**Hand-over: myoelectric hand for the prosthetics clinics**

The clinics fit adults who have lost a left hand below the elbow. They want a bionic prosthetic hand on a table stand: fitters show and try it there, then take it off for the wearer. Expect 1,000 a year. It is a premium product.

**Use**
- Full grip, pinch, key grip and pointing.
- Over the whole travel, 4.4 N at each fingertip and 10 N at the thumb tip. Any movement within 1.5 s when free.
- A grip must stay shut without using current. It must also come open with a flat battery.
- 80 N against the pad of a straight finger, and 62 N on the thumb tip, against its pad or its nail.
- Wearers knock their hands on door frames. That mustn't wreck a drive.
- Sweat and dust, but no washing.

**Size**
- At most 200 mm from the palm's foot to the middle fingertip, and 100 mm across the palm without the thumb.
- On the stand: at most 400 mm high, on a foot within 120 mm, and 1.1 kg in all.

**What it meets**
- The forearm is 55 mm across. Its ring has a 49 mm spigot, 8 mm high, with two opposite M3 threads 4.5 mm above the shoulder.
- On the ring's axis is a four-pole coaxial connector, 5 A. It brings 7.4 V, about 20 W in steady work, and two electrode signals of 0 to 5 V.
- The stand must offer the same ring, run the hand for half an hour away from the mains, and let a fitter stop everything with one press.

**Our side**
We are a fine-mechanics shop with bench assembly. Tooling must pay for itself at a thousand hands a year, and once a hand is built up the fitters have only small hand tools.

# The design

## What the grips and loads ask for

Pointing needs an index finger that moves alone, and pinch and key grip need a thumb that both turns and bends. I give each finger one motor and the thumb two. The outer finger joints follow by linkage.

The 80 N on a straight middle finger is the hardest case for the fingers. The pad's touching point moves 127 mm per radian of knuckle, and the drive pulls on an 11.0 mm lever, so the rod bears 80 × 127 / 11.0 = 920 N. That load must be held with the motor off.

## Five drives in one palm

| Choice | Alternative | Why it loses |
|---|---|---|
| Motors in the palm | In the first finger segments | Motor and head are 36 mm long; the little finger's joints are 33 mm apart |
| Motor behind each screw | Beside it | The pair is 23.9 mm wide; the knuckles stand 21 to 21.7 mm apart |
| M4 × 0.7 screw | Three-start thread, 2.1 mm lead | Its lead angle of 10.7° exceeds the friction angle of 7.9°, so it runs back; the single start has 3.6° |
| Coupled middle joints | A motor for each | Four more motors, with no room in the segments |
| Worm for thumb rotation | Spur gears | They run back and would need a brake |

Friction is taken as 0.12, greased.

## From motor to fingertip

Each finger has a 10 mm coreless motor with a 6.6:1 head. A 21:36 gear pair turns the screw, which draws a brass rod down. A two-part steel link joins rod and finger.

| Movement | Drive gives, at 0.46 A | At the pad | Needed | Free travel |
|---|---|---|---|---|
| Finger | 62 N in the rod | 4.9 N | 4.4 N | 15.5 mm at 13.7 mm/s: 1.1 s |
| Thumb flexion, 26:1 head | 219 N in the rod | 11 N | 10 N | 4.2 mm at 3.5 mm/s: 1.2 s |
| Thumb rotation, 35:1 head | 0.66 N m | 11 N at 58 mm | 10 N | 90° at 88°/s: 1.0 s |

The finger is weakest when closed: 62 N × 6.4 mm, less 13 N mm for the return spring, over 78 mm per radian. A 10:1 head would give more force but take 1.7 s. The thumb is also weakest when closed: 219 N × 5.8 mm less its spring is 1.13 N m, over 102 mm per radian.

A pull goes from the screw's collar into a 6 × 12 mm thrust bearing, rated 1,590 N static against the 920 N. The same bearing sees more in the thumb: 62 × 102 / 5.8 is about 1,100 N.

## Fingers that fold when knocked

Two steel bars cross from behind the knuckle to the palm side of the middle joint, so the fingertip curls as the knuckle turns.

The link's upper pin rides in a curved slot in the segment. A knock on the back of an open finger folds it by 44° before the screw feels anything. A spring opens it again. The slot has no detent, which keeps the segment simple but lets a light touch fold the finger.

The knuckle pin is 3 mm. At 80 N on the tip it carries 1,470 N, and half of that on a 2.1 mm lever gives 610 MPa in bending. A 2.5 mm pin would see about 1,050 MPa, too much for 42CrMo4 at 32 HRC. The pin runs in bronze bushes, bonded because a press fit would burst the thin cast ears.

## A thumb that turns, bends and gives way

The flexion drive lies inside the barrel. A long bar from carrier to tip makes barrel and tip bend together. It works as a strut: 62 N at the pad puts 62 × 90 / 7.0 = 800 N into it, so it is hard-rolled stainless strip.

The worm's lead angle is 4.8° against a friction angle of 7.3°, so it holds. Its bronze wheel sits on a tolerance ring that slips at 1.2 N m, above the motor's peak of 0.86 N m. A flange on the post keeps wheel and ring seated while they slip.

## Pieces and how they are made

| Pieces | Material | Process | What it asks of the shape |
|---|---|---|---|
| Segments, tip cores, knuckle frame, thumb barrel and tip | aluminium A356 | investment casting | curved skins as cast; holes and seats machined after |
| Brackets, finger drive links, thumb carrier | 42CrMo4 | investment casting | 0.15 mm play at cast faces of the links |
| Coupling bars, thumb link | stainless 304 | laser cut | flat, reamed eyes |
| Thumb bar | stainless 301, hard rolled | laser cut | flat |
| Finger gear plates; thumb plate | 7075-T6; 450 HB steel | laser cut | flat, countersunk |
| Pins, lead screws, post | 42CrMo4 | turning | round; a flat milled on the screws |
| Rods; bushes | brass; phosphor bronze | turning | round; clevis and key flat milled on the rods |
| Pinions, worm | stainless 303 | hobbing, turning | flat in the pinion's bore, set screw in the worm |
| Chassis | aluminium 7075-T6 | milling | stepped seats |
| Housings, gearbox, bridge | aluminium 6061-T6 | milling | bores from few sides |
| Wrist collar and socket | aluminium 6061-T6 | turning | round, then drilled; the collar also milled |
| Palm shell, back cover, base | PC, PC-ABS, ABS | injection moulding | draft, thin walls |
| Pads, sleeve, bellows, grommets | silicone | moulding | pads keyed to their cores |

Wax and plastic moulds are kept to the curved shapes and the small steel castings; whether a thousand sets a year pay for them is to be worked out from mould makers' quotes. The flat and round pieces need none.

The main bought parts are motors with encoders, bearings, dowels, clips, screws, tolerance ring, connectors, battery and button.

## Wrist, stand and wiring

The collar has a 49 mm bore and two radial M3 screws. The stand's socket copies the forearm ring. Its tube holds two 18650 cells: 7.4 V × 2.2 Ah is 16 Wh, or about 48 minutes at 20 W. The latching button faces up behind the tube, so a press neither slides nor tips the stand.

Loose, the stand would tip at about 1.4 N on a fingertip: 9.3 N × 51 mm / 338 mm. Fitters try grips there, so three 4 × 16 pan-head wood screws, which come in the box, hold the base to the table, or to a board clamped on it. They sit in wells 46 mm from the middle, within the 107 mm foot. At 80 N on a fingertip the hardest-pulled screw bears 80 × 338 / 113 = 240 N; its 13 mm of thread holds about 500 N in chipboard, at 10 N/mm². The moulded base is to be tested at that load.

One board lies under the back cover. Each motor has one six-core lead. The finger leads pass the chassis in grommets; the thumb's has a service loop and a plug on the bridge.

## Assembly and service

1. Build the drives, fingers and thumb gearbox on the bench, where every pressed dowel and bush goes in.
2. Screw the knuckle frame to the chassis. Fit the fingers from little to index, pushing each drive up from below and joining its link with a spring pin.
3. Add the wrist, board, palm and back cover, then the thumb with its sleeve and bellows.
4. Screw the stand's base to the table, set the hand on the stand and tighten two screws.

A finger comes off by drawing its spring pin with pin pliers and undoing its bracket screws. The gears sit on flats with a compound that lets go when warmed.

## Check against the brief

| Target | Verdict |
|---|---|
| Grips | Pointing is met as a posture, since the index moves alone; whether it may nod at a jolt is to be asked of the clinics. The other three have the drives they need, but how the pads meet isn't shown and is to be tried on objects. Across the palm, the thumb meets the pad before its flexion ends |
| Fingertip 4.4 N, thumb 10 N | To be tested. By calculation 4.9 N and 11 N at the weakest position, before friction in the joints and the stiffness of the thumb's bellows |
| 1.5 s | Met by calculation: 1.2 s at most |
| Holds without current | Met by calculation at a friction of 0.12; to be tested, since the worm would creep below about 0.08 |
| Opens with a flat battery | Missed. With the sleeve rolled down, the thumb's gear wheel turns by fingernail. A finger hooked without the thumb must have its middle pin unclipped. To be tested. Before production each finger drive needs a release that the wearer's other hand can work from outside. To be worked out: how it frees the rod or turns the screw under the pull of a shut grip, and how it gets out past motor and palm pad |
| 80 N and 62 N | To be tested. The knuckle pin, at 610 MPa, is the piece to watch |
| Knocks | Missed. An open finger struck from behind folds freely for 44°, and thumb rotation slips. Beyond 44° the link pushes the screw, and a blow on a finger's pad or in the thumb's flexion goes straight into the drive. No hand goes to a clinic until each of the five screw drives has overload protection that yields to pull and push, above the loads it must hold and before the drive is harmed. To be worked out: a part that gives way to a pull above 920 N in a finger and 1,100 N in the thumb, but below the thrust bearing's 1,590 N, and in a finger low enough to spare the knuckle pin, which would see 610 × 1,590 / 920 = 1,050 MPa at that pull; the load at which it yields to a push; and the room for it |
| Sweat and dust | To be tested. The board is lacquered and the thumb root closed, but the finger joints are open and there is no water rating |
| 200 mm and 100 mm | Met: 180 mm and about 87 mm |
| 400 mm high, 120 mm foot | Met: 346 mm and 107 mm |
| 1.1 kg | Budget 950 g, of which the pieces take about 936 g and leads and the board's parts the rest; to be weighed |
| Forearm ring and connector | Nominal sizes match: 49 mm bore, 10 mm deep over the 8 mm spigot, M3 screws 4.5 mm above the shoulder, four poles at 5 A. The spigot's tolerance is to be asked of the clinics. Still to be designed: a voltage divider at each electrode input, which brings the 0 to 5 V signal down for the controller, which runs on 3.3 V |
| About 20 W | Met: 6 × 0.46 A × 7.4 V = 20.4 W. Short peaks reach 33 W, at 4.4 A |
| Half an hour | Met by calculation |
| One-press stop | Met: the button cuts the supply, and the drives hold |
| Premium cost, tooling | Not costed; both sums are due before moulds are ordered |

One more weak spot stays open. An open finger can nod at a jolt, because a stiffer return spring would take force from the grip. I must ask the clinics whether pointing can bear that; if not, the slot needs a detent. 
The model lacks the finger drives' outside releases, the screw drives' overload protection and the electrode inputs' voltage dividers.

design.py (build123d, millimetres) builds the pieces and their assembly, and ends with product, the parts list, where each made piece names the folder of its shop programs. Its other words: bodies: what moves as one, the first standing still; joins: how the copies of a body hold; joints: a tree, each at 0 in the pose drawn; stops: copies that meet at the end of a range; loops: pins that close a linkage; couples: gears, screws, belts and cables; springs: their two ends; cables: drawn only; order: each copy with the way it comes from, and how far; show: about six seconds of the product at work; bends: pressed aside as the other moves; carries: the load of its use; yearly: how many are made in a year; spec: the ratings, loads, sizes and flows of such a product; drives: what moves each axis; tools: tool points with their payload. Part 1 of 4:

FILE: design.py
"""Six-motor myoelectric left hand on its display stand."""
import math
from bisect import bisect
from functools import cache
from typing import NamedTuple

from build123d import *


class Drilled(NamedTuple):
    """A hole from its mouth inward. tap: length of thread of size d; sink: countersink at the mouth."""
    at: tuple
    along: tuple
    d: float
    depth: float
    tap: float = 0
    sink: float = 0
    reamed: bool = False


class Finger(NamedTuple):
    knuckle: tuple  # above the top of the wrist collar
    splay: float
    yaw: float
    segment: str
    tip: str
    travel: float


class GearHead(NamedTuple):
    """A motor's planetary head, and the current to which the motor's bridge limits it."""
    ratio: float
    length: float
    efficiency: float
    amps: float


# Standard parts. Countersunk screws ISO 7046: pitch, head, clearance hole
SCREW = {1.6: (0.35, 3.0, 1.8), 2: (0.4, 3.8, 2.2), 2.5: (0.45, 4.7, 2.7), 3: (0.5, 5.5, 3.2)}
PITCH = {d: row[0] for d, row in SCREW.items()} | {4: 0.7, 8: 1}
SUNK = 0.1  # screw heads lie this far under their face
SOCKET_HEAD = 6.7  # of the countersunk socket screw ISO 10642 M3
PRESS, RUN, BOND = 0.02, 0.04, 0.02
DOWEL, DOWEL_RUN, DOWEL_SEAT = 2, 2.03, 1.99  # ISO 8734 m6, the reamed eye that runs on it, and the seat that a pivot is pressed into; a locating dowel is bonded in one piece and slides into the other
CLIP, WORM_CLIP = (1.9, 4.5, 0.5), (3.2, 7, 0.6)  # DIN 6799: groove, outside, thickness
BEARING_F684 = (4, 5.2, 7.5, 9, 2.5)  # bore, over the inner ring, inside the outer ring, outside, width
FLANGE_D, FLANGE_T = 10.3, 0.6  # of the F684
THRUST_BORE, THRUST_D, THRUST_H, THRUST_WASHER = 6, 12, 4.5, 1.3
SPRING_PIN = (2, 6, 0.4, 0.45, 0.24)  # ISO 8752: hole, length, wall, lead-in, slot
SLIP_RING = (8, 9, 5)  # tolerance ring: shaft, bore, width

# Stand
WRIST = 166  # top of the collar above the table
BASE_D, BASE_TOP_D, BASE_H, BASE_RIM, BASE_FLOOR, BASE_PLAY = 107, 73, 34, 7, 5, 0.1
BASE_SLOT, BASE_SLOT_FLOOR, SLOT_TURN = 13, 5.5, 8
TUBE_D, TUBE_WALL = 55, 2
TUBE_BORE = TUBE_D - 2 * TUBE_WALL
COLLAR_H, COLLAR_TOP_D, COLLAR_BEVEL, COLLAR_BORE, COLLAR_DEEP = 13, 49, 5, 49, 10
SOCKET_FLANGE, SOCKET_SKIRT, SOCKET_BORE, SKIRT_BORE, SOCKET_WEB = 1.5, 14, 39, 42, 3
SOCKET_Z = WRIST - COLLAR_H - SOCKET_FLANGE
TUBE_SCREW_DOWN, TUBE_SCREW_TURNS = 10, (15, 135, 255)
COLLAR_SCREW_DOWN, COLLAR_SCREW_TURNS = 8.5, (-69, 111)
JACK_Z, JACK_THREAD = 12.5, 8  # charging socket
BUTTON_OUT, BUTTON_Z, BUTTON_HOLE, BUTTON_WELL = 39.6, 28, 12.2, 18  # the power button faces up behind the tube, so that a press neither slides nor tips the stand
BUTTON_WAY, BUTTON_WAY_Z = 6, 11  # for its leads, into the tube
NUT_POCKET, TOWER_WALL = 21, 2  # under the button, for a 14 mm box spanner of 20 outside
BASE_WALL, BASE_RIB, POCKET_WALL, POCKET_LIP, DRAFT = 2.4, 1.1, 1.9, 3, math.tan(math.radians(0.7))
TABLE_SCREW_OUT, TABLE_SCREW_HOLE, TABLE_WELL, TABLE_FLOOR = 46, 4.5, 9, 3  # three 4 x 16 pan-head wood screws from the box hold the base to the table
JACK_NUT, BUTTON_NUT = (JACK_THREAD, 10, 2), (12, 14, 3)  # thread, across flats, thickness
BATTERY, FOAM_T = (19, 37.5, 68), 2  # two 18650 cells side by side, on 2 mm of foam as it is squeezed
HATCH_D, HATCH_T, HATCH_SCREWS = 48, 1.5, [(17, -10), (-17, 10)]  # battery cover under the base
COAX_D, COAX_THREAD, COAX_PIN, LEAD_HOLE = 11, 8, 4, 5  # wrist connector
SPIGOT_D, SPIGOT_H, LUG_H, LUG_FRONT = 42.1, 7, 14, 3  # the collar's top inside the palm

# Fingers. In a finger's own frame the knuckle is the origin, z runs along it and -y is the palm side.
FINGERS = {
    "index": Finger((-31, 1, 92), -4, 0, "Medium", "Long", 78),
    "middle": Finger((-9.7, 3, 95), -2, 0, "Long", "Long", 78),
    "ring": Finger((12, 2, 92), 1, 0, "Medium", "Medium", 75),
    "little": Finger((33, -1, 86), 3, -12, "Short", "Short", 76),
}
SEGMENT_L = {"Long": 41.5, "Medium": 36, "Short": 33}
SCOOP_Z = {"Long": 25, "Medium": 19.5, "Short": 19}
TIP_L = {"Long": 44, "Medium": 40, "Short": 27}
BAR_ROOT, BAR_HEAD = (6.2, 4.8), (-6.5, 2.6)  # coupling pins, from the knuckle and from the middle joint
DRIVE_PIN, SLOT_START, SLOT_BEND, SLOT_END, SLOT_W = (-11.5, 5.5), (-11.4, 5.9), (-10.4, 10.1), (-8.2, 14.3), 2.25  # the slot is cast, and its foot reamed as the pin's seat
ANCHOR = (-5.2, 20.6)  # of the return spring
ROD_PIN = (-10, -11)
PIVOT, PIVOT_HEAD, PIVOT_HEAD_T, PIVOT_TAIL = 2.5, 4, 0.6, 0.7
ROOT_PIN, ROOT_BUSH_D, ROOT_BUSH_L = 3, 4, 2  # each digit's first pin runs in two bronze bushes; 80 N on a fingertip is 1470 N here, 92 MPa under a bush and 610 MPa in the pin
EAR_HALF, EAR_GAP, KNUCKLE_EAR, MIDDLE_EAR, WINDOW_W, WINDOW_TOP, NOTCH_TOP = 6.6, 10.2, 3.5, 3.1, 6.4, 15, 9
KNUCKLE_HALF = EAR_GAP / 2 + ROOT_BUSH_L
ROOM_W, FORK_DOWN = 9.6, 5.5
NOTCH_SHARE = 0.54  # of a segment's back is open over the bars
TONGUE_W, HUB_R, PAD_START, NAIL_T = 3.2, 2.5, 5, 3
BAR_T, BAR_EYE, BAR_WAIST, BAR_PLAY = 1.2, 2.4, 1.5, 0.1
BAR_OUT = TONGUE_W / 2 + BAR_PLAY + BAR_T
KNUCKLE_GRIP, MIDDLE_GRIP, BAR_GRIP = 2 * KNUCKLE_HALF + 0.3, 2 * EAR_HALF + 0.3, 2 * BAR_OUT + 0.1
SEAT = 8.4  # from a knuckle back to the chassis
BRACKET_W, BRACKET_GAP, FOOT_W, FOOT_T, FOOT_END, FOOT_SCREWS = 9.8, 6.2, 8, 4, -13.6, (-6.6, -11)
FOOT_DOWEL, FOOT_DOWEL_IN = (-2.3, -8.8), 1.8  # takes the shear between foot and chassis
FORK_W, FORK_R, FORK_L, FORK_GAP, FORK_ROOT, FORK_PIN = 6, 2, 11.4, 2.2, 6.6, 9.2
LINK_L = math.dist(DRIVE_PIN, ROD_PIN)
LINK_W, CAST_PLAY = 3.2, 0.15
SPRING_D, SPRING_WIRE, SPRING_COILS, SPRING_HOOKS = 3.3, 0.4, 38, (2.5, 2.1)  # the hooks are closed to 2.1 inside and reach so far beyond the coils; the long one, on the bars' dowel, keeps the coils off the spacers
SPRING_TENSION, SPACER_D, HOOK_GAP = 1.3, 2.8, 0.6  # N wound in, so that the soft spring holds an open finger against its weight; the hook lies between two spacers
# z, half width, palm side, back
TIP_ROWS = [(5, 6.8, -9, 4.6), (14, 6.5, -9, 3.2), (22, 6.5, -9.4, 1.6), (28, 6.4, -11.8, -0.8), (36, 6.1, -15.2, -4.8), (40.5, 5.1, -16.4, -7.8), (43, 3.2, -15.7, -10.4), (44, 1, -14.2, -12.6)]

# Screw drive. In its own frame the rod's axis is z
MODULE, PINION_TEETH, WHEEL_TEETH, GEAR_W, BACKLASH = 0.4, 21, 36, 3, 0.03
CENTRES = MODULE * (PINION_TEETH + WHEEL_TEETH) / 2
MOTOR_D, MOTOR_SHAFT, MOTOR_SHAFT_L, MOTOR_HOLES, ENCODER_L = 10, 2.5, 5.5, 7.4, 5
SHAFT_FLAT, SHAFT_FLAT_L = 1, 4.4  # from the axis, and its length
MOTOR_RPM, MOTOR_OHMS, MOTOR_CONSTANT, MOTOR_RATED, VOLTS = 14000, 6.3, 5, 0.46, 7.4  # without load; the winding; N mm an ampere; A
FINGER_HEAD, THUMB_HEAD, ROTATION_HEAD = GearHead(6.6, 10, 0.9, 0.8), GearHead(26, 12.5, 0.81, 0.6), GearHead(35, 12.5, 0.81, 0.6)
MOTOR_L = 26  # behind the head, with the encoder
SPUR_EFFICIENCY, FRICTION = 0.95, 0.12  # greased
ROD_D, ROD_L, ROD_NOSE, ROD_FLATS, CLEVIS_GAP, CLEVIS_DEEP, CHEEK_R = 7, 25.5, 2.5, 6, 3.5, 2.5, 3
ROD_BORE, ROD_TAP = 22.6, 21.5  # blind, so that nothing runs from the clevis onto the screw; the rod's foot meets the thrust bearing while the screw is still 1.7 short of the tap's tip
ROD_KEY, ROD_KEY_END = 2.9, 5
LEAD_D, LEAD_TOP, LEAD_NOSE, LEAD_COLLAR, LEAD_COLLAR_T, LEAD_RELIEF, END_PLAY = 4, 26, 0.8, 8, 1, 1.2, 0.1
JOURNAL, JOURNAL_FLAT = 3, 1.2
BUSH_D, BUSH_FLANGE_T = 5, 0.6
HOUSING_HALF, HOUSING_H, GUIDE_R, GUIDE_H = 7, 26, 4.6, 30.5
BEARING_BOSS_R, BEARING_BOSS_H, MOTOR_BOSS_R = 6.8, 7.2, 5.7
THUMB_HOUSING_H, THUMB_HOUSING_SIDE, PILOT_D = 22, 5.8, 9
PLATE_T, PLATE_SCREW, GEAR_GAP = 2, (3.8, 6.2), 0.3
CORNER_SCREW, CORNER_R = (5.7, -4.5), 1.6  # the thumb has no overload slot, so its plate is steel and is screwed on all round the bush: 62 N on the nail is 320 N in a screw
DRIVE_DOWN = 58.5  # from a knuckle to its housing's foot
HOUSING_SCREWS = [(x, z) for z in (6.5, 22) for x in (-5.1, 5.1)]
HOUSING_BACK = SEAT - ROD_PIN[0]
# The thumb's housing: its guide is a pilot in a web of the barrel and bears a pull on that shoulder, a dowel bears a push, and the side screw only keeps it on its seat
WAIST_Y, SIDE_SCREW_Z, SIDE_DOWEL_Z, SIDE_DOWEL, KNOCK_OUT = 4.9, 18, 9.5, (3, 8), 1.5

# Thumb. In its own frame the flexion pin is the origin, z runs along it, -y is the pad side and +x faces the palm.
POST = (-20, -22.4)  # rotation axis
THUMB_ROOT, THUMB_LEAN, THUMB_TURN, THUMB_TRAVEL = (-36, -36, 21), 35, 90, 35
THUMB_PIVOT, THUMB_PULL, THUMB_ROD_PIN = (1.6, 66.6), (-8.5, 64.4), (-7.6, 58)
THUMB_BAR_ROOT = (6, 5)
THUMB_DRIVE_Z, ROOT_BOSS_R, BARREL_HALF, BARREL_INSIDE, BARREL_ENTRY, BARREL_FOOT = 19, 3, 10.1, 8.7, 8.8, 13
ROOT_EAR, ROOT_HALF = 5, BARREL_ENTRY + ROOT_BUSH_L  # the ear beside the bar bears 700 N: 88 MPa under its bush and 58 in shear
PILOT_L, WEB_T, WEB_FRONT, WEB_BACK, SEAT_HALF, SEAT_STOCK = 4, 3, -9.2, -1.7, 2.4, 0.5  # of the web that holds the housing's guide, and of the seat under the side screw
RELEASE_Y, RELEASE_TOP = (-13, -3.5), 19  # the notch under the sleeve at which a fingernail turns the gear wheel
THUMB_TIP_HALF, THUMB_EAR_IN, THUMB_EAR_OUT, THUMB_EAR, THUMB_LINK_T, THUMB_LINK_R = 6.3, 6.5, 8.4, 3.2, 3, 2.2
PULL_PIN, PULL_EYE = 3, 2.6  # the pin that bears both link and bar, and the link's eye round it
THUMB_BAR_X, THUMB_BAR_T, THUMB_BAR_WAIST = 6.1, 2, 2
# The opening spring takes up the play of the thumb's pins: wire, mean radius, pitch, where it starts on the root's boss, and degrees of preload
COIL_WIRE, COIL_R, COIL_PITCH, COIL_X, COIL_FREE, COIL_TURNS = 1.1, 3.95, 1.2, -2.4, 20, 4
COIL_LEGS, COIL_RIB = (7.5, 16), (-6.4, 5.6)  # on the carrier's arm, and on a rib in the barrel's corner
# A fifth and sixth number are a row's own fullness, on the pad's side and behind
BARREL_ROWS = [(-7, ROOT_HALF, -17.2, 12.4, 3.8, 4), (9, ROOT_HALF, -17.2, 12.1, 3.8, 4), (18, BARREL_HALF, -17.2, 11.6, 3.8, 3.4), (26, BARREL_HALF, -16.3, 11.1, 3.8), (35, BARREL_HALF, -13.9, 10.4, 3.5), (46, BARREL_HALF, -13.7, 10.4, 3.5),
               (58, BARREL_HALF, -13.7, 10.4, 3.5), (72, 8.6, -13.7, 10.4, 3.5)]
BARREL_ROOM = [(-8, BARREL_ENTRY, -16, 11.2, 4.4, 4.6), (9, BARREL_ENTRY, -16, 10.9, 4.4, 4.6), (18, BARREL_ENTRY, -16, 10.4, 4.4, 4), (26, BARREL_ENTRY, -15.1, 9.9, 4.4), (35, BARREL_INSIDE, -12.7, 9.2, 4.4),
               (46, BARREL_INSIDE, -12.5, 9.2, 4.4), (74, BARREL_INSIDE, -12.5, 9.2, 4.4)]
THUMB_TIP_ROWS = [(60, 8.4, -12.2, 8.8), (66, 8.4, -12.4, 8), (72, 8.3, -12.7, 6.2), (80, 8, -13.1, 3.3), (90, 7.2, -13.2, 0.6), (95.5, 5.4, -12, -1.2), (98, 3.2, -9.9, -2.9), (99, 1, -7.4, -5.4)]
THUMB_PAD_EDGE = [(-16, 68.5), (-10, 68.9), (-4.5, 70.2), (-1.6, 74), (-1.3, 81), (-3.2, 92), (-6, 101)]
# z, half width, pad side, back, fullness, and the swell of the side that carries the flat facet
SLEEVE_ROWS = [(-18, 8, -8, 5, 2.5, 0.2), (-10, 13, -14.5, 11.8, 2.4, 0.4), (-4, 14.4, -17, 13.9, 2.4, 0.3), (3, 14.3, -18, 14.3, 2.4, 0.7), (13, 12.1, -18.6, 13.5, 3.4, 2),
               (19, 11.5, -18.3, 12.7, 3.4, 0.8), (26, 11.2, -17.3, 12.1, 3.4, 0.3), (31.5, 11.1, -15.7, 11.6, 3.4, 0)]
SLEEVE_MOUTH, MOUTH_SKEW, SLEEVE_WALL, SLEEVE_GRIP, FACET_X = ((-17.7, 6), (7.5, -13.3)), 0.4, 1.3, 0.2, -13.9
# The palm's opening for the thumb, from the palm's middle upward and round: degrees round the palm, and height
OPENING = [(266, 21), (264, 28), (258, 34), (249, 38), (238, 39), (226, 37.5), (212, 31.5), (198, 25), (189.5, 18), (186.5, 10.5), (187.5, 4.5), (202, 2.8), (222, 3), (242, 3.5), (257, 6.5), (264.5, 13)]
# The bellows' foot is grooved over that rim: how far the flange and the lip reach over it, and how thick flange
FOOT_FLANGE, FOOT_LIP, FLANGE_R, FOOT_LIP_T, FOOT_NECK = 2.4, 1.8, 0.8, 0.8, 1.1
BELLOWS_WALL, FOLD_R, CUFF_R, CUFF_OUT, CUFF_LAP = 0.7, 0.5, 0.9, 0.3, 3  # radii inside the folds, and the cuff that is bonded into the sleeve
CUFF_TURNS = [(185,), (205,), (190,), (160,)]  # how many degrees further round the sleeve the cuff lies than the folds, at each quarter
# The middles of the folds, valley and crest by turns, each through twelve spots
FOLDS = [
    [(-7, -28, 21.5), (-9, -26.5, 28.5), (-14, -24.5, 33), (-21.5, -21.5, 35.5), (-32, -18, 31.5), (-37.5, -12, 23), (-35.5, -8.5, 15.5), (-31.5, -8.5, 9), (-28.5, -13.5, 5.5), (-23.5, -20.5, 4), (-15, -27, 6.5), (-8.5, -29, 13.5)],
    [(-6, -37, 20.5), (-7, -35.5, 31), (-14.5, -32, 40), (-24.5, -26.5, 41), (-35.5, -21.5, 35.5), (-45.5, -16.5, 27), (-49.5, -12.5, 17.5), (-47.5, -14.5, 9.5), (-37, -22.5, 4), (-24, -29, 1), (-15.5, -34, 4.5), (-9.5, -37, 11)],
    [(-15, -38, 21), (-13.5, -37, 27), (-15, -32, 32.5), (-19, -24, 32), (-27, -18.5, 26.5), (-35, -15.5, 21), (-36.5, -15, 15.5), (-34, -16, 11.5), (-29.5, -21, 9), (-24, -29, 8.5), (-19.5, -34.5, 10), (-16.5, -37, 14.5)],
    [(-18, -50.5, 17), (-13.5, -47.5, 32), (-19.5, -37.5, 39.5), (-23, -28, 36), (-27, -21.5, 29), (-37, -18.5, 23.5), (-44.5, -20, 17), (-45, -23, 9.5), (-37.5, -25.5, 5), (-31, -30.5, 3.5), (-30, -38.5, 4), (-25.5, -45.5, 7)]]

# Thumb rotation
WORM_MODULE, WORM_TEETH, WORM_PITCH_D, WORM_PLAY, WORM_Z = 0.6, 26, 7.2, 0.02, 16.5
WORM_LEAD = math.pi * WORM_MODULE
WORM_HELIX = math.degrees(math.atan(WORM_MODULE / WORM_PITCH_D))
WORM_Y = POST[1] + (WORM_MODULE * WORM_TEETH + WORM_PITCH_D) / 2 + WORM_PLAY
WORM_HALF, WORM_NECK, WORM_HUB, WORM_WHEEL_W = 3.5, 5.5, 2.5, SLIP_RING[2]
POST_D, POST_JOURNAL, POST_COLLAR = 5, 4, 7
KEEPER_D, KEEPER_PLAY = 11, 0.2  # the post's flange over the worm wheel and its tolerance ring
POST_BUSH_D, POST_BUSH_L, POST_FLANGE_D, POST_FLANGE_T = 6, 3, 8, 0.5
GEARBOX_FLOOR, GEARBOX_TOP, GEARBOX_FRONT, BRIDGE_T, BOSS_R, WORM_ROOM = 3, 22.5, -20.4, 3.8, 5, 9.1
MOTOR_FACE_X, MOTOR_WALL, END_WALL, END_WALL_HALF, BACK_WALL = -11.5, (-13.5, -3), (-30.5, -26.6), 6, (-6.5, 0.5)
END_CHAMFER = 3.5  # under the end wall, for the shell and the bellows' lip
GEARBOX_SCREWS, BRIDGE_DOWELS, MOTOR_SET_X = [(-17.5, -3), (-6, -2.6), (-6, -17.9)], [(-11.8, -2.6), (-9.6, -18.4)], -9.2
FLOOR_TOP, WORM_WHEEL_Z = SPIGOT_H + GEARBOX_FLOOR, WORM_Z - WORM_WHEEL_W / 2
CARRIER_Z, CARRIER_FOOT_R, CARRIER_HUB_R, HUB_STOCK = FLOOR_TOP + POST_FLANGE_T + END_PLAY, 7.4, 4.5, 0.4
STOP_OUT, STOP_TOP = GEARBOX_FRONT - POST[1], WORM_WHEEL_Z - 0.4  # a flat on the carrier's foot meets one face of the gearbox's lug at each end of the turn
LEAD_SOCKET, LEAD_PLUG, LEAD_SOCKET_AT, LEAD_PLUG_IN = (8, 6, 3), (7, 8, 2), (-13, -14), 3  # the thumb's lead is plugged in on the bridge, in the palm's opening, while the bellows is off

# Palm: z, thumb side, little-finger side, palm side, back, fullness (palm side, back)
PALM_ROWS = [
    (-3, -24.2, 24.2, -24.3, 24.3, (2, 2), 0), (1.5, -26, 24.5, -24.7, 24, (2, 2), 0), (9, -35, 30.8, -25.2, 23, (2.9, 2.3), 0),
    (16, -37.8, 37, -25.2, 22.5, (3.6, 2.9), 0), (25, -39.2, 40.9, -24.9, 22.4, (4, 3.7), 0), (37, -40.4, 42.6, -22.5, 22.4, (3.9, 4.3), 0.6),
    (50, -41.3, 43.6, -21.3, 22.4, (4, 4.6), 1.6), (70, -41.8, 43.9, -20.2, 21.5, (4.3, 5), 2.6), (86, -41.8, 43.9, -20, 20.5, (4.3, 5), 2.6),
    (95, -41.6, 43.2, -20, 19, (4.3, 5), 2.6), (104, -40.5, 41.5, -20, 15, (4.3, 4.5), 2.6)]
PARTING, PAD_T, SHELL_T, COVER_T, LIP_T, WRIST_GAP = 3, 1.4, 1.5, 1.8, 1.3, 0.2
PAD_TOP = [(-60, 71.3), (-46, 70.6), (-28, 69.6), (-14, 69), (0, 67.7), (14.5, 65.6), (28.5, 63), (47, 60.6), (60, 59.6)]
DECK = [(-46, 73.3), (-30, 72.4), (-19, 72.8), (-7, 72.6), (7, 70.9), (21, 68.5), (32, 66.8), (47, 66.4)]  # the knuckle frame's top, at DECK_Y
RIM = [(-46, 73), (-28, 70.6), (-14, 69.2), (0, 67.1), (14.5, 65.6), (28.5, 64.2), (47, 62.6)]  # its bevel, at RIM_Y
DECK_Y, DECK_SLOPE, DECK_T, RIM_Y, RIM_SLOPE = -15, 0.22, 2, -20, 0.75
CHEEKS, CHEEK_TOP, ROD_HOLE, TAB_T, TAB_W = (-39.7, 42), 89, 10, 1.6, 4
HOLLOW_CORNERS = [(-33, -8.3, 5), (35.5, -8.3, 5)]  # under the deck
FRAME_TABS = [("index", -6.1, -8), ("middle", 10.3, -11.5), ("little", 5.2, -10.8)]
COVER_TOP = [(-46, 88), (-41, 94), (-36, 97.3), (-24, 98.8), (-4, 99.6), (10, 97.6), (21, 95), (37, 91.5), (47, 84)]
# Ribs of the palm pad: x and z where each starts, z where it ends on the side
RIBS = [(-36.5, 66.1, 57.8), (-36.5, 62.1, 53), (-6.5, 55.3, 48.2), (1.5, 50.8, 43.8), (7, 45.6, 39.4), (11, 40.8, 35.1), (13, 36, 30.9), (15.5, 31.1, 26.7), (17.7, 26.2, 22.5), (19.4, 21.3, 18.3)]
RIB_R, RIB_SUNK = 1.15, 0.1
SEAM_X, SEAM_Z, SEAM_R = -37.6, (36, 69.5), 0.3  # the fine seam from the bellows up to the knuckle frame
# The pad is moulded over the shell, wraps its edges and is keyed through it; so the shell is screwed on from behind and from below
PAD_WRAP, PAD_KEY, PAD_KEYS = 0.8, 3, [(-26, 56), (-12, 55), (-26, 45), (-5, 45), (6, 35), (10, 22), (16, 12)]
SHELL_SCREWS, SHELL_SEAT, FRAME_LUG, DRIVER_HOLE = [(-18.8, 64), (20.8, 60.5)], -10, (5, 3), 4.5
SHELL_FOOT, SHELL_SCREW_L, SHELL_GRIP, SHELL_PILOT, SHELL_BOSS_R = (5, -17), 8, 4.5, 1.7, 2.2

# Chassis and board
CHASSIS_T, CHASSIS_FRONT, CHASSIS_BACK, CHANNEL_FOOT = 2.4, 9.4, 13.8, 19
CHANNELS = {"middle": (-19, 3.3), "ring": (3.3, 24.5)}
LITTLE_SEAT_FROM, LITTLE_BACK_FROM, CHASSIS_DEEPEST, SPOT_FACE = -11.5, -7.5, 4, 6
CHASSIS_EDGE = [(-17, 0.3, 1), (17, 0.3, 1), (18.5, 12, 6), (38.8, 28.5, 6), (40.4, 45, 20), (41.2, 72, 20), (41.2, 82.2, 1), (25, 83, 2.5), (22, 88.2, 1), (3.4, 88.6, 2.1), (3.4, 94.5, 2.6), (-3, 94.5, 1), (-5, 91.4, 2.1),
                (-17, 91, 1), (-21, 88.4, 2.5), (-38.7, 87.6, 1), (-35.5, 45, 20), (-31, 26, 6), (-18.5, 12, 6)]
CHASSIS_SCREWS = [(-10, 4), (10, 4), (0, 10.5)]
COVER_SCREWS, COVER_TOP_SCREW = [(-13.5, 10), (13.5, 10)], (0.3, 91.4)
BOARD_W, BOARD_H, BOARD_T, BOARD_Z, BOARD_Y, BOARD_R = 50, 33, 1, 41, 14.8, 2
BOARD_SCREWS = [(-22, -13), (22, -13), (-20.5, 7), (20.5, 7)]
BOARD_BOSS, PLUG_H = 5, 1.5
PLUG_X = {"index": -16.5, "middle": -5.5, "ring": 5.5, "little": 16.5, "thumb": -13, "supply": 0, "rotation": 13}  # the fingers' on the top edge, the others below
LEAD_SLOT, LEAD_DOWN, WRIST_SLOT = (4.5, 9), 26.5, (-2, 22)  # a plug passes each slot
GROMMET_FLANGE, GROMMET_BARB, GROMMET_LIP, GROMMET_GAP = 0.9, 0.4, 0.6, (1.5, 6.8)


def tangent_loop(*circles):
    """A closed outline of lines and arcs round circles (x, y, r), counter-clockwise; r is 0 at a corner and negative in a hollow."""
    spans = []
    for (x0, y0, r0), (x1, y1, r1) in zip(circles, circles[1:] + circles[:1]):
        out = math.atan2(y1 - y0, x1 - x0) - math.acos((r0 - r1) / math.hypot(x1 - x0, y1 - y0))
        way = Vector(math.cos(out), math.sin(out))
        spans.append((Vector(x0, y0) + way * r0, Vector(x1, y1) + way * r1))
    edges = []
    for (a, b), (c, _) in zip(spans, spans[1:] + spans[:1]):
        edges.append(Edge.make_line(a, b))
        if (c - b).length > 1e-6:
            edges.append(Edge.make_tangent_arc(b, b - a, c))
    return Face(Wire(edges))


def rounded(*points):
    """A counter-clockwise polygon of corners (x, y, radius)."""
    circles = []
    for before, (x, y, r), after in zip(points[-1:] + points[:-1], points, points[1:] + points[:1]):
        a, b = ((Vector(p[:2]) - Vector(x, y)).normalized() for p in (before, after))
        centre = Vector(x, y) + (a + b).normalized() * (r / math.sin(math.radians(a.get_angle(b)) / 2))
        circles.append((centre.X, centre.Y, math.copysign(r, b.cross(a).Z)))
    return tangent_loop(*circles)


def corners(*points):
    return Face(Wire.make_polygon(points))


def curve_to(points, level):
    """The area between a smooth curve and the line y = level."""
    (x0, _), (x1, _) = points[0], points[-1]
    return Face(Wire([Edge.make_spline([Vector(p) for p in points]), *Wire.make_polygon([points[-1], (x1, level), (x0, level), points[0]], close=False).edges()]))


def along_x(face, x0, x1):
    """A side profile, drawn in y and z, from x0 to x1."""
    return Solid.extrude(Plane.YZ.offset(x0) * face, (x1 - x0, 0, 0))


def along_y(face, y0, y1, slope=0.0, level_at=0.0):
    """A front profile, drawn in x and z as it lies at y = level_at, from y0 to y1, rising by slope."""
    return Solid.extrude(Pos(0, y0, (y0 - level_at) * slope) * (Plane.XZ * face), Vector(0, 1, slope) * (y1 - y0))


def along_z(face, z0, z1):
    return Solid.extrude(Pos(0, 0, z0) * face, (0, 0, z1 - z0))


def block(x0, x1, y0, y1, z0, z1):
    return Solid.make_box(x1 - x0, y1 - y0, z1 - z0, Plane((x0, y0, z0)))


def post(at, along, d, length):
    return Solid.make_cylinder(d / 2, length, Plane(at, z_dir=along))


def taper(at, along, d, length, draft):
    """A boss or a cored hole that is d across at its start."""
    return Solid.make_loft([Wire.make_circle(d / 2 + draft * run, Plane(Vector(at) + Vector(along) * run, z_dir=along)) for run in (0, length / 2, length)])


def turned(profile):
    """The solid that a half section of (radius, z) corners sweeps about z."""
    return Solid.revolve(Plane.XZ * corners(*profile), 360, Axis.Z)


def drill(holes):
    """The solids of Drilled holes, to be subtracted from a part. A tapped hole has its major diameter as far as the thread goes."""
    for hole in holes:
        r, core = hole.d / 2, (hole.d - PITCH[hole.d]) / 2 if hole.tap else hole.d / 2
        mouth = [(hole.sink / 2 + 1, -1), (r, hole.sink / 2 - r)] if hole.sink else [(r, -0.5 * hole.reamed)]
        step = [(r, hole.tap), (core, hole.tap), (core, hole.depth)] if 0 < hole.tap < hole.depth else [(r, hole.depth)]
        yield Plane(hole.at, z_dir=hole.along) * turned([(0, mouth[0][1]), *mouth, *step, (0, hole.depth)])


def screw_hole(at, along, d, depth):
    """Clearance hole and countersink for an ISO 7046 screw."""
    return Drilled(tuple(at), tuple(along), SCREW[d][2], depth, sink=SCREW[d][1] + 2 * SUNK)


def pin_hole(spot, d, half):
    """A reamed hole across a link, along x."""
    return Drilled((-half, *spot), (1, 0, 0), d, 2 * half, reamed=True)


def moved(place, hole):
    """A hole given in the frame place, in the frame that place stands in."""
    return hole._replace(at=point(place, *hole.at), along=heading(place, *hole.along))


def point(place, *spot):
    return tuple((place * Pos(*spot)).position)


def heading(place, *way):
    return tuple((place * Pos(*way)).position - place.position)


def radial(turn, r, z):
    """A point at radius r, turned from the palm side toward +x, and the way from it to the axis."""
    s, c = math.sin(math.radians(turn)), math.cos(math.radians(turn))
    return (r * s, -r * c, z), (-s, c, 0)


@cache
def row_slopes(rows):
    rates = [[(v - u) / (b[0] - a[0]) for u, v in zip(a, b)] for a, b in zip(rows, rows[1:])]
    return [rates[0], *([2 * p * q / (p + q) if p * q > 0 else 0 for p, q in zip(a, b)] for a, b in zip(rates, rates[1:])), rates[-1]]


def between(rows, s):
    """The row at s, on curves that pass through the given rows without overshooting them; a row's first number is its s."""
    slopes = row_slopes(tuple(rows))
    k = min(max(bisect([row[0] for row in rows], s) - 1, 0), len(rows) - 2)
    h = rows[k + 1][0] - rows[k][0]
    t = (s - rows[k][0]) / h
    return [(1 + 2 * t) * (1 - t) ** 2 * a + t * (1 - t) ** 2 * h * p + t * t * (3 - 2 * t) * b + t * t * (t - 1) * h * q for a, b, p, q in zip(rows[k], rows[k + 1], slopes[k], slopes[k + 1])]


class Skin:
    """A smooth body along z through rows (z, x0, x1, y0, y1, fullness in front, fullness behind, widest line, hollow in front)."""

    def __init__(self, rows, lean=0.0):
        self.lean, run = lean, 0.0
        self.rows = [(0.0, *rows[0])]
        for a, b in zip(rows, rows[1:]):
            run += math.hypot(b[0] - a[0], max(abs(v - u) for u, v in zip(a[1:5], b[1:5])))
            self.rows.append((run, *b))

    def spot(self, s, turn):
        _, z, x0, x1, y0, y1, front, back, mid, hollow = between(self.rows, s)
        c, v = math.cos(turn), math.sin(turn)
        n, deep = (back, y1 - mid) if v > 0 else (front, mid - y0)
        r = (abs(c) ** n + abs(v) ** n) ** (-1 / n)
        half = (x1 - x0) / 2 - self.lean * deep * r * max(v, 0)
        return Vector((x0 + x1) / 2 + half * r * c, mid + deep * r * v + hollow * (v < 0) * (1 - (r * c) ** 2) ** 2, z)

    def inside(self, s, turn, wall):
        """The point that lies wall under the surface."""
        here = self.spot(s, turn)
        if not wall:
            return here
        return here - (self.spot(s, turn + 0.01) - self.spot(s, turn - 0.01)).cross(self.spot(s + 0.1, turn) - self.spot(s - 0.1, turn)).normalized() * wall

    def run_at(self, z):
        low, high = 0.0, self.rows[-1][0]
        for _ in range(24):
            low, high = ((low + high) / 2, high) if between(self.rows, (low + high) / 2)[1] < z else (low, (low + high) / 2)
        return low

    def turn_at(self, x, z):
        """How far round the front lies x."""
        s, low, high = self.run_at(z), math.pi, 2 * math.pi
        for _ in range(24):
            low, high = ((low + high) / 2, high) if self.spot(s, (low + high) / 2).X < x else (low, (low + high) / 2)
        return low

    def level(self, s, turn, wall):
        """As inside, but kept at the row's height, so that a section stays flat."""
        if not wall:
            return self.spot(s, turn)
        z, near = self.spot(s, turn).Z, s
        for _ in range(3):
            near += z - self.inside(near, turn, wall).Z
        found = self.inside(near, turn, wall)
        return Vector(found.X, found.Y, z)

    def solid(self, wall=0.0, sections=16, points=32):
        turns = [2 * math.pi * (k + 0.5) / points + math.pi / 4 for k in range(points)]
        runs = [self.rows[-1][0] * k / (sections - 1) for k in range(sections)]
        return Solid.make_loft([Wire([Edge.make_spline([self.level(s, t, wall) for t in turns], periodic=True, parameters=list(range(points + 1)))]) for s in runs])


def limb(rows, fullness, mid=None):
    """A skin that is even about x = 0, from rows (z, half width, palm side, back); further numbers are the row's own fullness."""
    return Skin([(z, -half, half, y0, y1, *own, *fullness[len(own):], (y0 + y1) / 2 if mid is None else mid, 0) for z, half, y0, y1, *own in rows])


def gear_outline(module, teeth, backlash):
    """Involute teeth of 20 degrees with round roots, the first one on +x."""
    pitch, base = module * teeth / 2, module * teeth / 2 * math.cos(math.radians(20))
    root, top = pitch - 1.25 * module, pitch + module

    def flank(r):
        roll = math.acos(min(base / r, 1))
        return (math.pi * module - 2 * backlash) / (4 * pitch) + math.tan(math.radians(20)) - math.radians(20) - math.tan(roll) + roll

    def polar(r, turn):
        return Vector(r * math.cos(turn), r * math.sin(turn))

    start, step, edges = max(base, root + 0.35 * module), 2 * math.pi / teeth, []
    for k in range(teeth):
        rise, fall = ([polar(r, k * step + side * flank(r)) for r in (start, (start + top) / 2, top)] for side in (-1, 1))
        edges += [Edge.make_three_point_arc(*rise), Edge.make_three_point_arc(rise[2], polar(top, k * step), fall[2]), Edge.make_three_point_arc(*fall[::-1]),
                  Edge.make_three_point_arc(fall[0], polar(root, (k + 0.5) * step), polar(start, (k + 1) * step - flank(start)))]
    return Face(Wire(edges))


# Frames, from the top of the wrist collar
HAND = Pos(0, 0, WRIST)
KNUCKLE = {name: Pos(*f.knuckle) * Rot(0, f.splay, 0) * Rot(0, 0, f.yaw) for name, f in FINGERS.items()}
THUMB = Pos(*THUMB_ROOT) * Rot(0, -THUMB_LEAN, 0) * Rot(0, 0, 90)
DRIVE = {name: place * Pos(0, ROD_PIN[0], -DRIVE_DOWN) for name, place in KNUCKLE.items()} | {"thumb": THUMB * Pos(0, THUMB_ROD_PIN[0], THUMB_DRIVE_Z)}
PALM = Skin([(z, x0, x1, y0, y1, *n, 0, hollow) for z, x0, x1, y0, y1, n, hollow in PALM_ROWS], lean=0.02)
FAR = 200  # beyond any piece


# ---- Fingers

def segment_skins(size):
    """The first segment's outside, and the room in it."""
    top, gap = SEGMENT_L[size], ROOM_W / 2
    outside = [(-5, KNUCKLE_HALF, -14.8, 7.4, 4), (3, KNUCKLE_HALF, -14.8, 7.4, 4), (9, 6.9, -14.1, 6.7, 3.8), (19, 6.5, -10.4, 5.2), (top - 8, EAR_HALF, -8.8, 4.8), (top - 3, EAR_HALF, -8.4, 4.6), (top + 5, EAR_HALF, -8.4, 4.6)]
    room = [(-7, gap, -13.3, 6.1), (3, gap, -13.3, 6.1), (9, gap, -12.5, 5.4), (19, gap, -9.1, 3.9), (top - 9, gap, -7.5, 3.5), (top + 7, gap, -7.1, 3.3)]
    return limb(outside, (3, 3.4), mid=0).solid(sections=20, points=24), limb(room, (3.2, 3.6), mid=0).solid(sections=15, points=24)


@cache
def segment_room(size):
    """The room, the gap between the knuckle's ears, the window for the drive link and the notch for bracket and bars."""
    top = SEGMENT_L[size]
    with BuildPart() as room:
        add(segment_skins(size)[1])
        add(block(-EAR_GAP / 2, EAR_GAP / 2, -4.6, 10, -8, NOTCH_TOP))
        add(along_y(tangent_loop((0, 0, WINDOW_W / 2), (0, NOTCH_SHARE * top - WINDOW_W / 2, WINDOW_W / 2)), 0, 10))
        add(along_y(tangent_loop((-WINDOW_W / 2, -9, 0), (WINDOW_W / 2, -9, 0), (WINDOW_W / 2 - 1, WINDOW_TOP - 1, 1), (1 - WINDOW_W / 2, WINDOW_TOP - 1, 1)), -17, -3))
        add(along_x(tangent_loop((*SLOT_END, FORK_R + 0.3), (SLOT_END[0], 0, FORK_R + 0.3)), -WINDOW_W / 2, WINDOW_W / 2))  # clears the fork's head at the slot's end
    return room.part


def segment_fork(size):
    """The gap for the fingertip's hub."""
    return block(-EAR_GAP / 2, EAR_GAP / 2, -12, 10, SEGMENT_L[size] - FORK_DOWN, SEGMENT_L[size] + 9)


@cache
def segment_outside(size):
    top, scoop = SEGMENT_L[size], SCOOP_Z[size]
    side = tangent_loop((0, 0, KNUCKLE_EAR), (6.2, 0.4, -1.6), (9, 3, 0), (9, top - 8.5, 0), (4.2, top - 3.4, -1), (0, top, MIDDLE_EAR), (-5.2, top - 4.2, -2), (-14.5, scoop + 10, -10.6),
                        (-17, scoop - 0.8, 0), (-17, 4.5, 0), (-12, 3.6, 1.4), (-7.5, -1.4, -3))
    with BuildPart() as body:
        add(segment_skins(size)[0])
        add(along_x(side, -10, 10), mode=Mode.INTERSECT)
        with BuildSketch(Plane.YZ):  # overload slot: a knock on the back folds an open finger by 44 degrees before the link pushes the rod
            SlotArc(Edge.make_three_point_arc(SLOT_START, SLOT_BEND, SLOT_END), SLOT_W)
        extrude(amount=10, both=True, mode=Mode.SUBTRACT)
    return body.part


def segment_holes(size):
    return [pin_hole(spot, d, KNUCKLE_HALF + 0.3) for spot, d in (((0, 0), ROOT_BUSH_D), ((0, SEGMENT_L[size]), PIVOT), (ANCHOR, DOWEL_SEAT), (DRIVE_PIN, DOWEL_RUN))]


def first_segment(size):
    with BuildPart() as segment:
        add(segment_outside(size))
        add(segment_room(size), mode=Mode.SUBTRACT)
        add(segment_fork(size), mode=Mode.SUBTRACT)
        add(list(drill(segment_holes(size))), mode=Mode.SUBTRACT)
    return segment.part


def tip_rows(size):
    """The longest fingertip's rows, shortened, and tapering more and leaning less in step."""
    k = (TIP_L[size] - PAD_START) / (TIP_ROWS[-1][0] - PAD_START)
    rest = (TIP_ROWS[0][2] + TIP_ROWS[0][3]) / 2
    dome = TIP_ROWS[-4][0]
    straight = (TIP_L[size] - TIP_ROWS[-1][0] + dome - PAD_START) / (dome - PAD_START)
    rows = []
    for z, half, y0, y1 in TIP_ROWS:
        shift = ((y0 + y1) / 2 - rest) * (k - 1)
        rows.append((PAD_START + (min(z, dome) - PAD_START) * straight + max(z - dome, 0), half * (1 - (1 - k) * 0.3 * (z - PAD_START) / TIP_ROWS[-1][0]), y0 + shift, y1 + shift))
    return rows


@cache
def tip_skin(size):
    return limb(tip_rows(size), (2.7, 2.4)).solid(sections=20, points=24)


def nail_side(size):
    """All that lies behind the seam between pad and metal back."""
    rows = tip_rows(size)
    seam = [(rows[0][3] - NAIL_T, PAD_START - 1), *((y1 - NAIL_T, z) for z, _, _, y1 in rows[1:5]), (rows[-1][3] + 0.6, rows[-1][0] + 1)]
    edge = Edge.make_spline([Vector(p) for p in seam])
    return along_x(Face(Wire([edge, *Wire.make_polygon([seam[-1], (12, seam[-1][1]), (12, seam[0][1]), seam[0]], close=False).edges()])), -10, 10)


def tip_tongue(size):
    """The tongue with the hub across it, and the rib that keys the pad."""
    rows = tip_rows(size)
    rib = [(y1 - NAIL_T + 1, z, 0) for z, _, _, y1 in rows[1:5]]
    side = tangent_loop((0, 0, HUB_R + 0.04), (3.2, PAD_START + 1, 0), *rib, (rib[-1][0] - 3, rib[-1][1] - 1, 0), (rib[1][0] - 4, rib[1][1], 0), (*BAR_HEAD, BAR_EYE - 0.1))
    with BuildPart() as tongue:
        add(along_x(side, -TONGUE_W / 2, TONGUE_W / 2))
        add(post((-BRACKET_W / 2, 0, 0), (1, 0, 0), 2 * HUB_R, BRACKET_W))
    return tongue.part


TIP_HOLES = [pin_hole((0, 0), PIVOT, BRACKET_W / 2), pin_hole(BAR_HEAD, PIVOT, TONGUE_W / 2)]


@cache
def tip_casting(size):
    with BuildPart() as core:
        add(tip_skin(size))
        add(nail_side(size), mode=Mode.INTERSECT)
        add(tip_tongue(size))
    return core.part


def tip_core(size):
    with BuildPart() as core:
        add(tip_casting(size))
        add(list(drill(TIP_HOLES)), mode=Mode.SUBTRACT)
    return core.part


def tip_pad(size):
    with BuildPart() as pad:
        add(tip_skin(size))
        add(nail_side(size), mode=Mode.SUBTRACT)
        add(tip_tongue(size), mode=Mode.SUBTRACT)
    return pad.part


def bar_span(size):
    return BAR_ROOT, (BAR_HEAD[0], SEGMENT_L[size] + BAR_HEAD[1])


def bar_outline(length, waist=BAR_WAIST):
    hollow = 4
    neck = math.sqrt((BAR_EYE + hollow) ** 2 - (waist + hollow) ** 2) + 0.6
    side = waist + hollow
    return tangent_loop((0, 0, BAR_EYE), (neck, -side, -hollow), (length - neck, -side, -hollow), (length, 0, BAR_EYE), (length - neck, side, -hollow), (neck, side, -hollow))

def link_holes(length, thickness, first, second):
    return [Drilled((x, 0, thickness), (0, 0, -1), d, thickness, reamed=True) for x, d in ((0, first), (length, second))]


def flat_link(outline, thickness, holes):
    with BuildPart() as link:
        extrude(outline, amount=thickness, dir=(0, 0, 1))
        add(list(drill(holes)), mode=Mode.SUBTRACT)
    return link.part


def bar_holes(size):
    return link_holes(math.dist(*bar_span(size)), BAR_T, DOWEL_RUN, PIVOT)


def coupling_bar(size):
    return flat_link(bar_outline(math.dist(*bar_span(size))), BAR_T, bar_holes(size))


def make_long_segment():
    return first_segment("Long")


def make_medium_segment():
    return first_segment("Medium")


def make_short_segment():
    return first_segment("Short")


def make_long_tip_core():
    return tip_core("Long")


def make_medium_tip_core():
    return tip_core("Medium")


def make_short_tip_core():
    return tip_core("Short")


def make_long_tip_pad():
    return tip_pad("Long")


def make_medium_tip_pad():
    return tip_pad("Medium")


def make_short_tip_pad():
    return tip_pad("Short")


def make_long_bar():
    return coupling_bar("Long")


def make_medium_bar():
    return coupling_bar("Medium")


def make_short_bar():
    return coupling_bar("Short")


FOOT_HOLES = [screw_hole((0, SEAT - FOOT_T, z), (0, 1, 0), 2, FOOT_T) for z in FOOT_SCREWS]
FOOT_SOCKET = Drilled((FOOT_DOWEL[0], SEAT, FOOT_DOWEL[1]), (0, -1, 0), DOWEL + BOND, FOOT_DOWEL_IN + 0.4, reamed=True)
BRACKET_HOLES = [pin_hole((0, 0), ROOT_PIN, BRACKET_W / 2), pin_hole(BAR_ROOT, DOWEL_SEAT, BRACKET_W / 2), *FOOT_HOLES, FOOT_SOCKET]
BRACKET_SLOT_Z, BRACKET_EAR_Z = 1.2, -5.5


def bracket_casting():
    """The foot is straight beside its dowel, and narrows on the other side to clear the knuckle frame's tab."""
    side = tangent_loop((0, 0, ROOT_PIN), (SEAT - FOOT_T, BRACKET_EAR_Z, 0), (SEAT, BRACKET_EAR_Z, 0), (*BAR_ROOT, SEAT - BAR_ROOT[0]))
    foot = rounded((-FOOT_W / 2, FOOT_END, 2), (FOOT_W / 2 - 1.1, FOOT_END, 1), (FOOT_W / 2 - 1.1, FOOT_SCREWS[1] + 0.6, 2), (FOOT_W / 2, FOOT_SCREWS[0] - 1.2, 2), (FOOT_W / 2, -3, 0), (-FOOT_W / 2, -3, 0))
    with BuildPart() as bracket:
        add(along_x(side, -BRACKET_W / 2, BRACKET_W / 2))
        add(block(-BRACKET_GAP / 2, BRACKET_GAP / 2, -5, 12, BRACKET_SLOT_Z, 10), mode=Mode.SUBTRACT)
        add(block(-BRACKET_GAP / 2, BRACKET_GAP / 2, -5, SEAT - FOOT_T, -10, 10), mode=Mode.SUBTRACT)
        add(along_y(foot, SEAT - FOOT_T, SEAT))
    return bracket.part


def make_knuckle_bracket():
    with BuildPart() as bracket:
        add(bracket_casting())
        add(list(drill(BRACKET_HOLES)), mode=Mode.SUBTRACT)
    return bracket.part


# The drive link's two parts hang from the drive pin along -z. Each takes its dowel on the bench; in the hand a spring pin joins them, which pin pliers set and draw
FORK_HOLES = [pin_hole((0, 0), DOWEL_SEAT, FORK_W / 2), pin_hole((0, -FORK_PIN), SPRING_PIN[0], FORK_W / 2)._replace(reamed=False)]
DRIVE_TONGUE_HOLES = [pin_hole((0, -FORK_PIN), SPRING_PIN[0], FORK_GAP / 2)._replace(reamed=False), pin_hole((0, -LINK_L), DOWEL_RUN, LINK_W / 2)]


def fork_casting():
    with BuildPart() as fork:
        add(along_x(tangent_loop((-FORK_R, -FORK_L, 0), (FORK_R, -FORK_L, 0), (0, 0, FORK_R)), -FORK_W / 2, FORK_W / 2))
        add(along_y(tangent_loop((0, -FORK_L - 2, FORK_GAP / 2), (0, -FORK_ROOT + 0.3, FORK_GAP / 2)), -3, 3), mode=Mode.SUBTRACT)
    return fork.part


def make_drive_fork():
    with BuildPart() as fork:
        add(fork_casting())
        add(list(drill(FORK_HOLES)), mode=Mode.SUBTRACT)
    return fork.part


def drive_tongue_casting():
    half, shoulder = FORK_GAP / 2 - CAST_PLAY, -FORK_L - CAST_PLAY
    with BuildPart() as tongue:  # one spring pin joins it to the fork, and its shoulders keep the link straight under a push
        add(along_x(tangent_loop((0, -LINK_L, FORK_R), (FORK_R, shoulder, 0), (-FORK_R, shoulder, 0)), -LINK_W / 2, LINK_W / 2))
        add(block(-half, half, -FORK_R, FORK_R, shoulder, -FORK_ROOT))
    return tongue.part


def make_drive_tongue():
    with BuildPart() as tongue:
        add(drive_tongue_casting())
        add(list(drill(DRIVE_TONGUE_HOLES)), mode=Mode.SUBTRACT)
    return tongue.part


def revolved(profile, holes=()):
    with BuildPart() as piece:
        with BuildSketch(Plane.XZ):
            add(corners(*profile))
        revolve(axis=Axis.Z)
        if holes:
            add(list(drill(holes)), mode=Mode.SUBTRACT)
    return piece.part


def pin_profile(grip, d=PIVOT):
    """Head under z = 0, and the groove of a DIN 6799 clip at the end of the grip."""
    r, groove, head = (d - RUN) / 2, CLIP[0] / 2, PIVOT_HEAD / 2
    far = grip + CLIP[2] + 0.05
    end = far + PIVOT_TAIL
    return [(0, -PIVOT_HEAD_T), (head, -PIVOT_HEAD_T), (head, 0), (r, 0), (r, grip), (groove, grip), (groove, far), (r, far), (r, end - 0.3), (r - 0.3, end), (0, end)]


def make_knuckle_pin():
    return revolved(pin_profile(KNUCKLE_GRIP, ROOT_PIN))


def make_middle_pin():
    return revolved(pin_profile(MIDDLE_GRIP))


def make_bar_pin():
    return revolved(pin_profile(BAR_GRIP))


def ring(inner, outer, width):
    return revolved([(inner / 2, 0), (outer / 2, 0), (outer / 2, width), (inner / 2, width)])


def make_root_bush():
    """Set with retaining compound, since a press would burst the thin cast ear."""
    return ring(ROOT_PIN, ROOT_BUSH_D - BOND, ROOT_BUSH_L)


SPACER_L = (TONGUE_W - HOOK_GAP) / 2


def make_bar_spacer():
    return ring(DOWEL_RUN, SPACER_D, SPACER_L)


SPRING_L, SPRING_FREE = math.dist(BAR_ROOT, ANCHOR) + DOWEL, (SPRING_COILS + 1) * SPRING_WIRE + sum(SPRING_HOOKS)  # inside the hooks


def make_return_spring():
    """The envelope of coils and hooks, which go round the bars' dowel and the anchor dowel"""
    return ring(SPRING_D - 2 * SPRING_WIRE, SPRING_D, SPRING_L)


# ---- Screw drive

LEAD_COLLAR_Z = BUSH_FLANGE_T + END_PLAY  # the screw floats in its bush: a push goes from its collar into the bush's flange,
THRUST_Z = LEAD_COLLAR_Z + LEAD_COLLAR_T  # and a pull through the thrust bearing into the housing
HOUSING_BORES = [Drilled((0, 0, 0), (0, 0, 1), ROD_D, GUIDE_H, reamed=True), Drilled((0, 0, 0), (0, 0, 1), THRUST_D + RUN / 2, THRUST_Z + THRUST_H, reamed=True),
                 Drilled((0, CENTRES, 0), (0, 0, 1), MOTOR_D + RUN, HOUSING_H, reamed=True)]
KEY_X, KEY_CORNER = ROD_KEY + 0.05 + DOWEL / 2, (4.9, 2.1, 0.9)  # the key, and the rib that holds it


def key_hole(side, rod_pin_z):
    """A dowel across the rod's flat keeps it from turning, and the flat's end meets it when the digit is open: the controller homes there."""
    return Drilled((side * KEY_X, -4, rod_pin_z - ROD_L + ROD_KEY_END + 0.9), (0, 1, 0), DOWEL_SEAT, 8, reamed=True)


FINGER_KEY, THUMB_KEY = key_hole(-1, DRIVE_DOWN + ROD_PIN[1]), key_hole(1, THUMB_ROD_PIN[1] - THUMB_DRIVE_Z)
FINGER_HOUSING_HOLES = [FINGER_KEY, *(Drilled((x, HOUSING_BACK, z), (0, -1, 0), 2, 3.9, tap=3.3) for x, z in HOUSING_SCREWS)]
THUMB_HOUSING_HOLES = [THUMB_KEY, Drilled((-BEARING_BOSS_R, WAIST_Y, SIDE_SCREW_Z), (1, 0, 0), 2, 6.4, tap=5.7),
                       Drilled((-BEARING_BOSS_R, WAIST_Y, SIDE_DOWEL_Z), (1, 0, 0), SIDE_DOWEL[0] + BOND, 4.8, reamed=True),
                       Drilled((THUMB_HOUSING_SIDE, WAIST_Y, SIDE_DOWEL_Z), (-1, 0, 0), KNOCK_OUT, 9)]


def both_sides(*spots):
    return [(side * x, y) for x, y in spots for side in (-1, 1)]


FINGER_TAPS, THUMB_TAPS = ([Drilled((x, y, 0), (0, 0, 1), 1.6, 5, tap=4) for x, y in both_sides(*spots)] for spots in ([PLATE_SCREW], [PLATE_SCREW, CORNER_SCREW]))


def key_corner(side, end):
    x, y, r = KEY_CORNER
    return side * x, end * y, r


def plate_outline():
    return tangent_loop((0, 0, BEARING_BOSS_R), (0, CENTRES, MOTOR_BOSS_R))


def guide_outline():
    return tangent_loop((0, 0, GUIDE_R), key_corner(-1, 1), key_corner(-1, -1))


def finger_housing_outlines():
    """Of the foot, and of the sleeve that stands on it."""
    side, corner = HOUSING_HALF - 2, HOUSING_HALF - 0.5
    back = [(side, CENTRES + 3, 2), (corner, HOUSING_BACK - 0.5, 0.5), (-corner, HOUSING_BACK - 0.5, 0.5), (-side, CENTRES + 3, 2)]
    return tangent_loop((0, 0, BEARING_BOSS_R), *back), tangent_loop((0, 0, GUIDE_R), *back, key_corner(-1, -1))


def thumb_foot_outline(corner_r):
    """Drawn in beside the bar, and flat on the seat's side."""
    (x, y), boss, hollow = CORNER_SCREW, (0, 0, BEARING_BOSS_R), 5
    return tangent_loop(boss, (x, y, corner_r), boss, (THUMB_HOUSING_SIDE + hollow, 5.2, -hollow), (0, CENTRES, MOTOR_BOSS_R), (2 - BEARING_BOSS_R, WAIST_Y + SEAT_HALF, 2), (-BEARING_BOSS_R - hollow, 0, -hollow), (-x, y, corner_r))


def thumb_housing_outlines():
    """Of the foot, of the body that cradles the motor, and of the guide."""
    seat, back, side = 1 - BEARING_BOSS_R, CENTRES - 3, THUMB_HOUSING_SIDE - 1
    body = tangent_loop((0, 0, PILOT_D / 2), key_corner(1, -1), (side, back, 1), (-side, back + 0.2, 0.8), (seat, WAIST_Y + SEAT_HALF, 1), (seat, WAIST_Y - SEAT_HALF, 1))
    return thumb_foot_outline(CORNER_R), body, Face(Wire.make_circle((PILOT_D - RUN) / 2))


def make_finger_housing():
    with BuildPart() as housing:
        for outline, height in zip((*finger_housing_outlines(), guide_outline()), (BEARING_BOSS_H, HOUSING_H, GUIDE_H)):
            extrude(outline, amount=height)
        add(list(drill(HOUSING_BORES + FINGER_TAPS + FINGER_HOUSING_HOLES)), mode=Mode.SUBTRACT)
    return housing.part


def make_thumb_housing():
    with BuildPart() as housing:
        for outline, height in zip(thumb_housing_outlines(), (BEARING_BOSS_H, THUMB_HOUSING_H, GUIDE_H)):
            extrude(outline, amount=height)
        add(list(drill(HOUSING_BORES + THUMB_TAPS + THUMB_HOUSING_HOLES)), mode=Mode.SUBTRACT)
    return housing.part


PLATE_HOLES = [screw_hole((x, y, 0), (0, 0, 1), 1.6, PLATE_T) for x, y in both_sides(PLATE_SCREW, (MOTOR_HOLES / 2, CENTRES))]
THUMB_PLATE_HOLES = PLATE_HOLES + [screw_hole((x, y, 0), (0, 0, 1), 1.6, PLATE_T) for x, y in both_sides(CORNER_SCREW)]
PLATE_SEAT, PLATE_SHAFT_HOLE = Drilled((0, 0, PLATE_T), (0, 0, -1), BUSH_D, PLATE_T, sink=BUSH_D + 0.6, reamed=True), 3


def thumb_plate_outline():
    return thumb_foot_outline(CORNER_R + 0.3)


def drive_plate(outline, holes):
    with BuildPart() as plate:
        with BuildSketch():
            add(outline)
            with Locations((0, CENTRES)):
                Circle(PLATE_SHAFT_HOLE / 2, mode=Mode.SUBTRACT)
        extrude(amount=PLATE_T)
        add(list(drill([PLATE_SEAT, *holes])), mode=Mode.SUBTRACT)
    return plate.part


def make_gear_plate():
    return drive_plate(plate_outline(), PLATE_HOLES)


def make_thumb_plate():
    return drive_plate(thumb_plate_outline(), THUMB_PLATE_HOLES)


def bush_profile(bore, d, length, flange_d, flange_t):
    """The shank, which is pressed in, lies under z = 0."""
    r = (d + PRESS) / 2
    return [(bore / 2, -length), (r - 0.2, -length), (r, 0.3 - length), (r, 0), (flange_d / 2, 0), (flange_d / 2, flange_t), (bore / 2, flange_t)]


SCREW_BUSH = bush_profile(JOURNAL, BUSH_D, PLATE_T, THRUST_D, BUSH_FLANGE_T)  # its flange pilots the gear plate in the thrust bearing's seat


def make_screw_bush():
    return revolved(SCREW_BUSH)


ROD_R = (ROD_D - RUN) / 2
ROD_PROFILE = [(0, -ROD_L), (ROD_R - 0.2, -ROD_L), (ROD_R, 0.4 - ROD_L), (ROD_R, ROD_NOSE - 0.5), (ROD_R - 0.5, ROD_NOSE), (0, ROD_NOSE)]
ROD_THREAD = Drilled((0, 0, -ROD_L), (0, 0, 1), LEAD_D, ROD_BORE, tap=ROD_TAP)
ROD_HOLES = [pin_hole((0, 0), DOWEL_SEAT, ROD_FLATS / 2)]
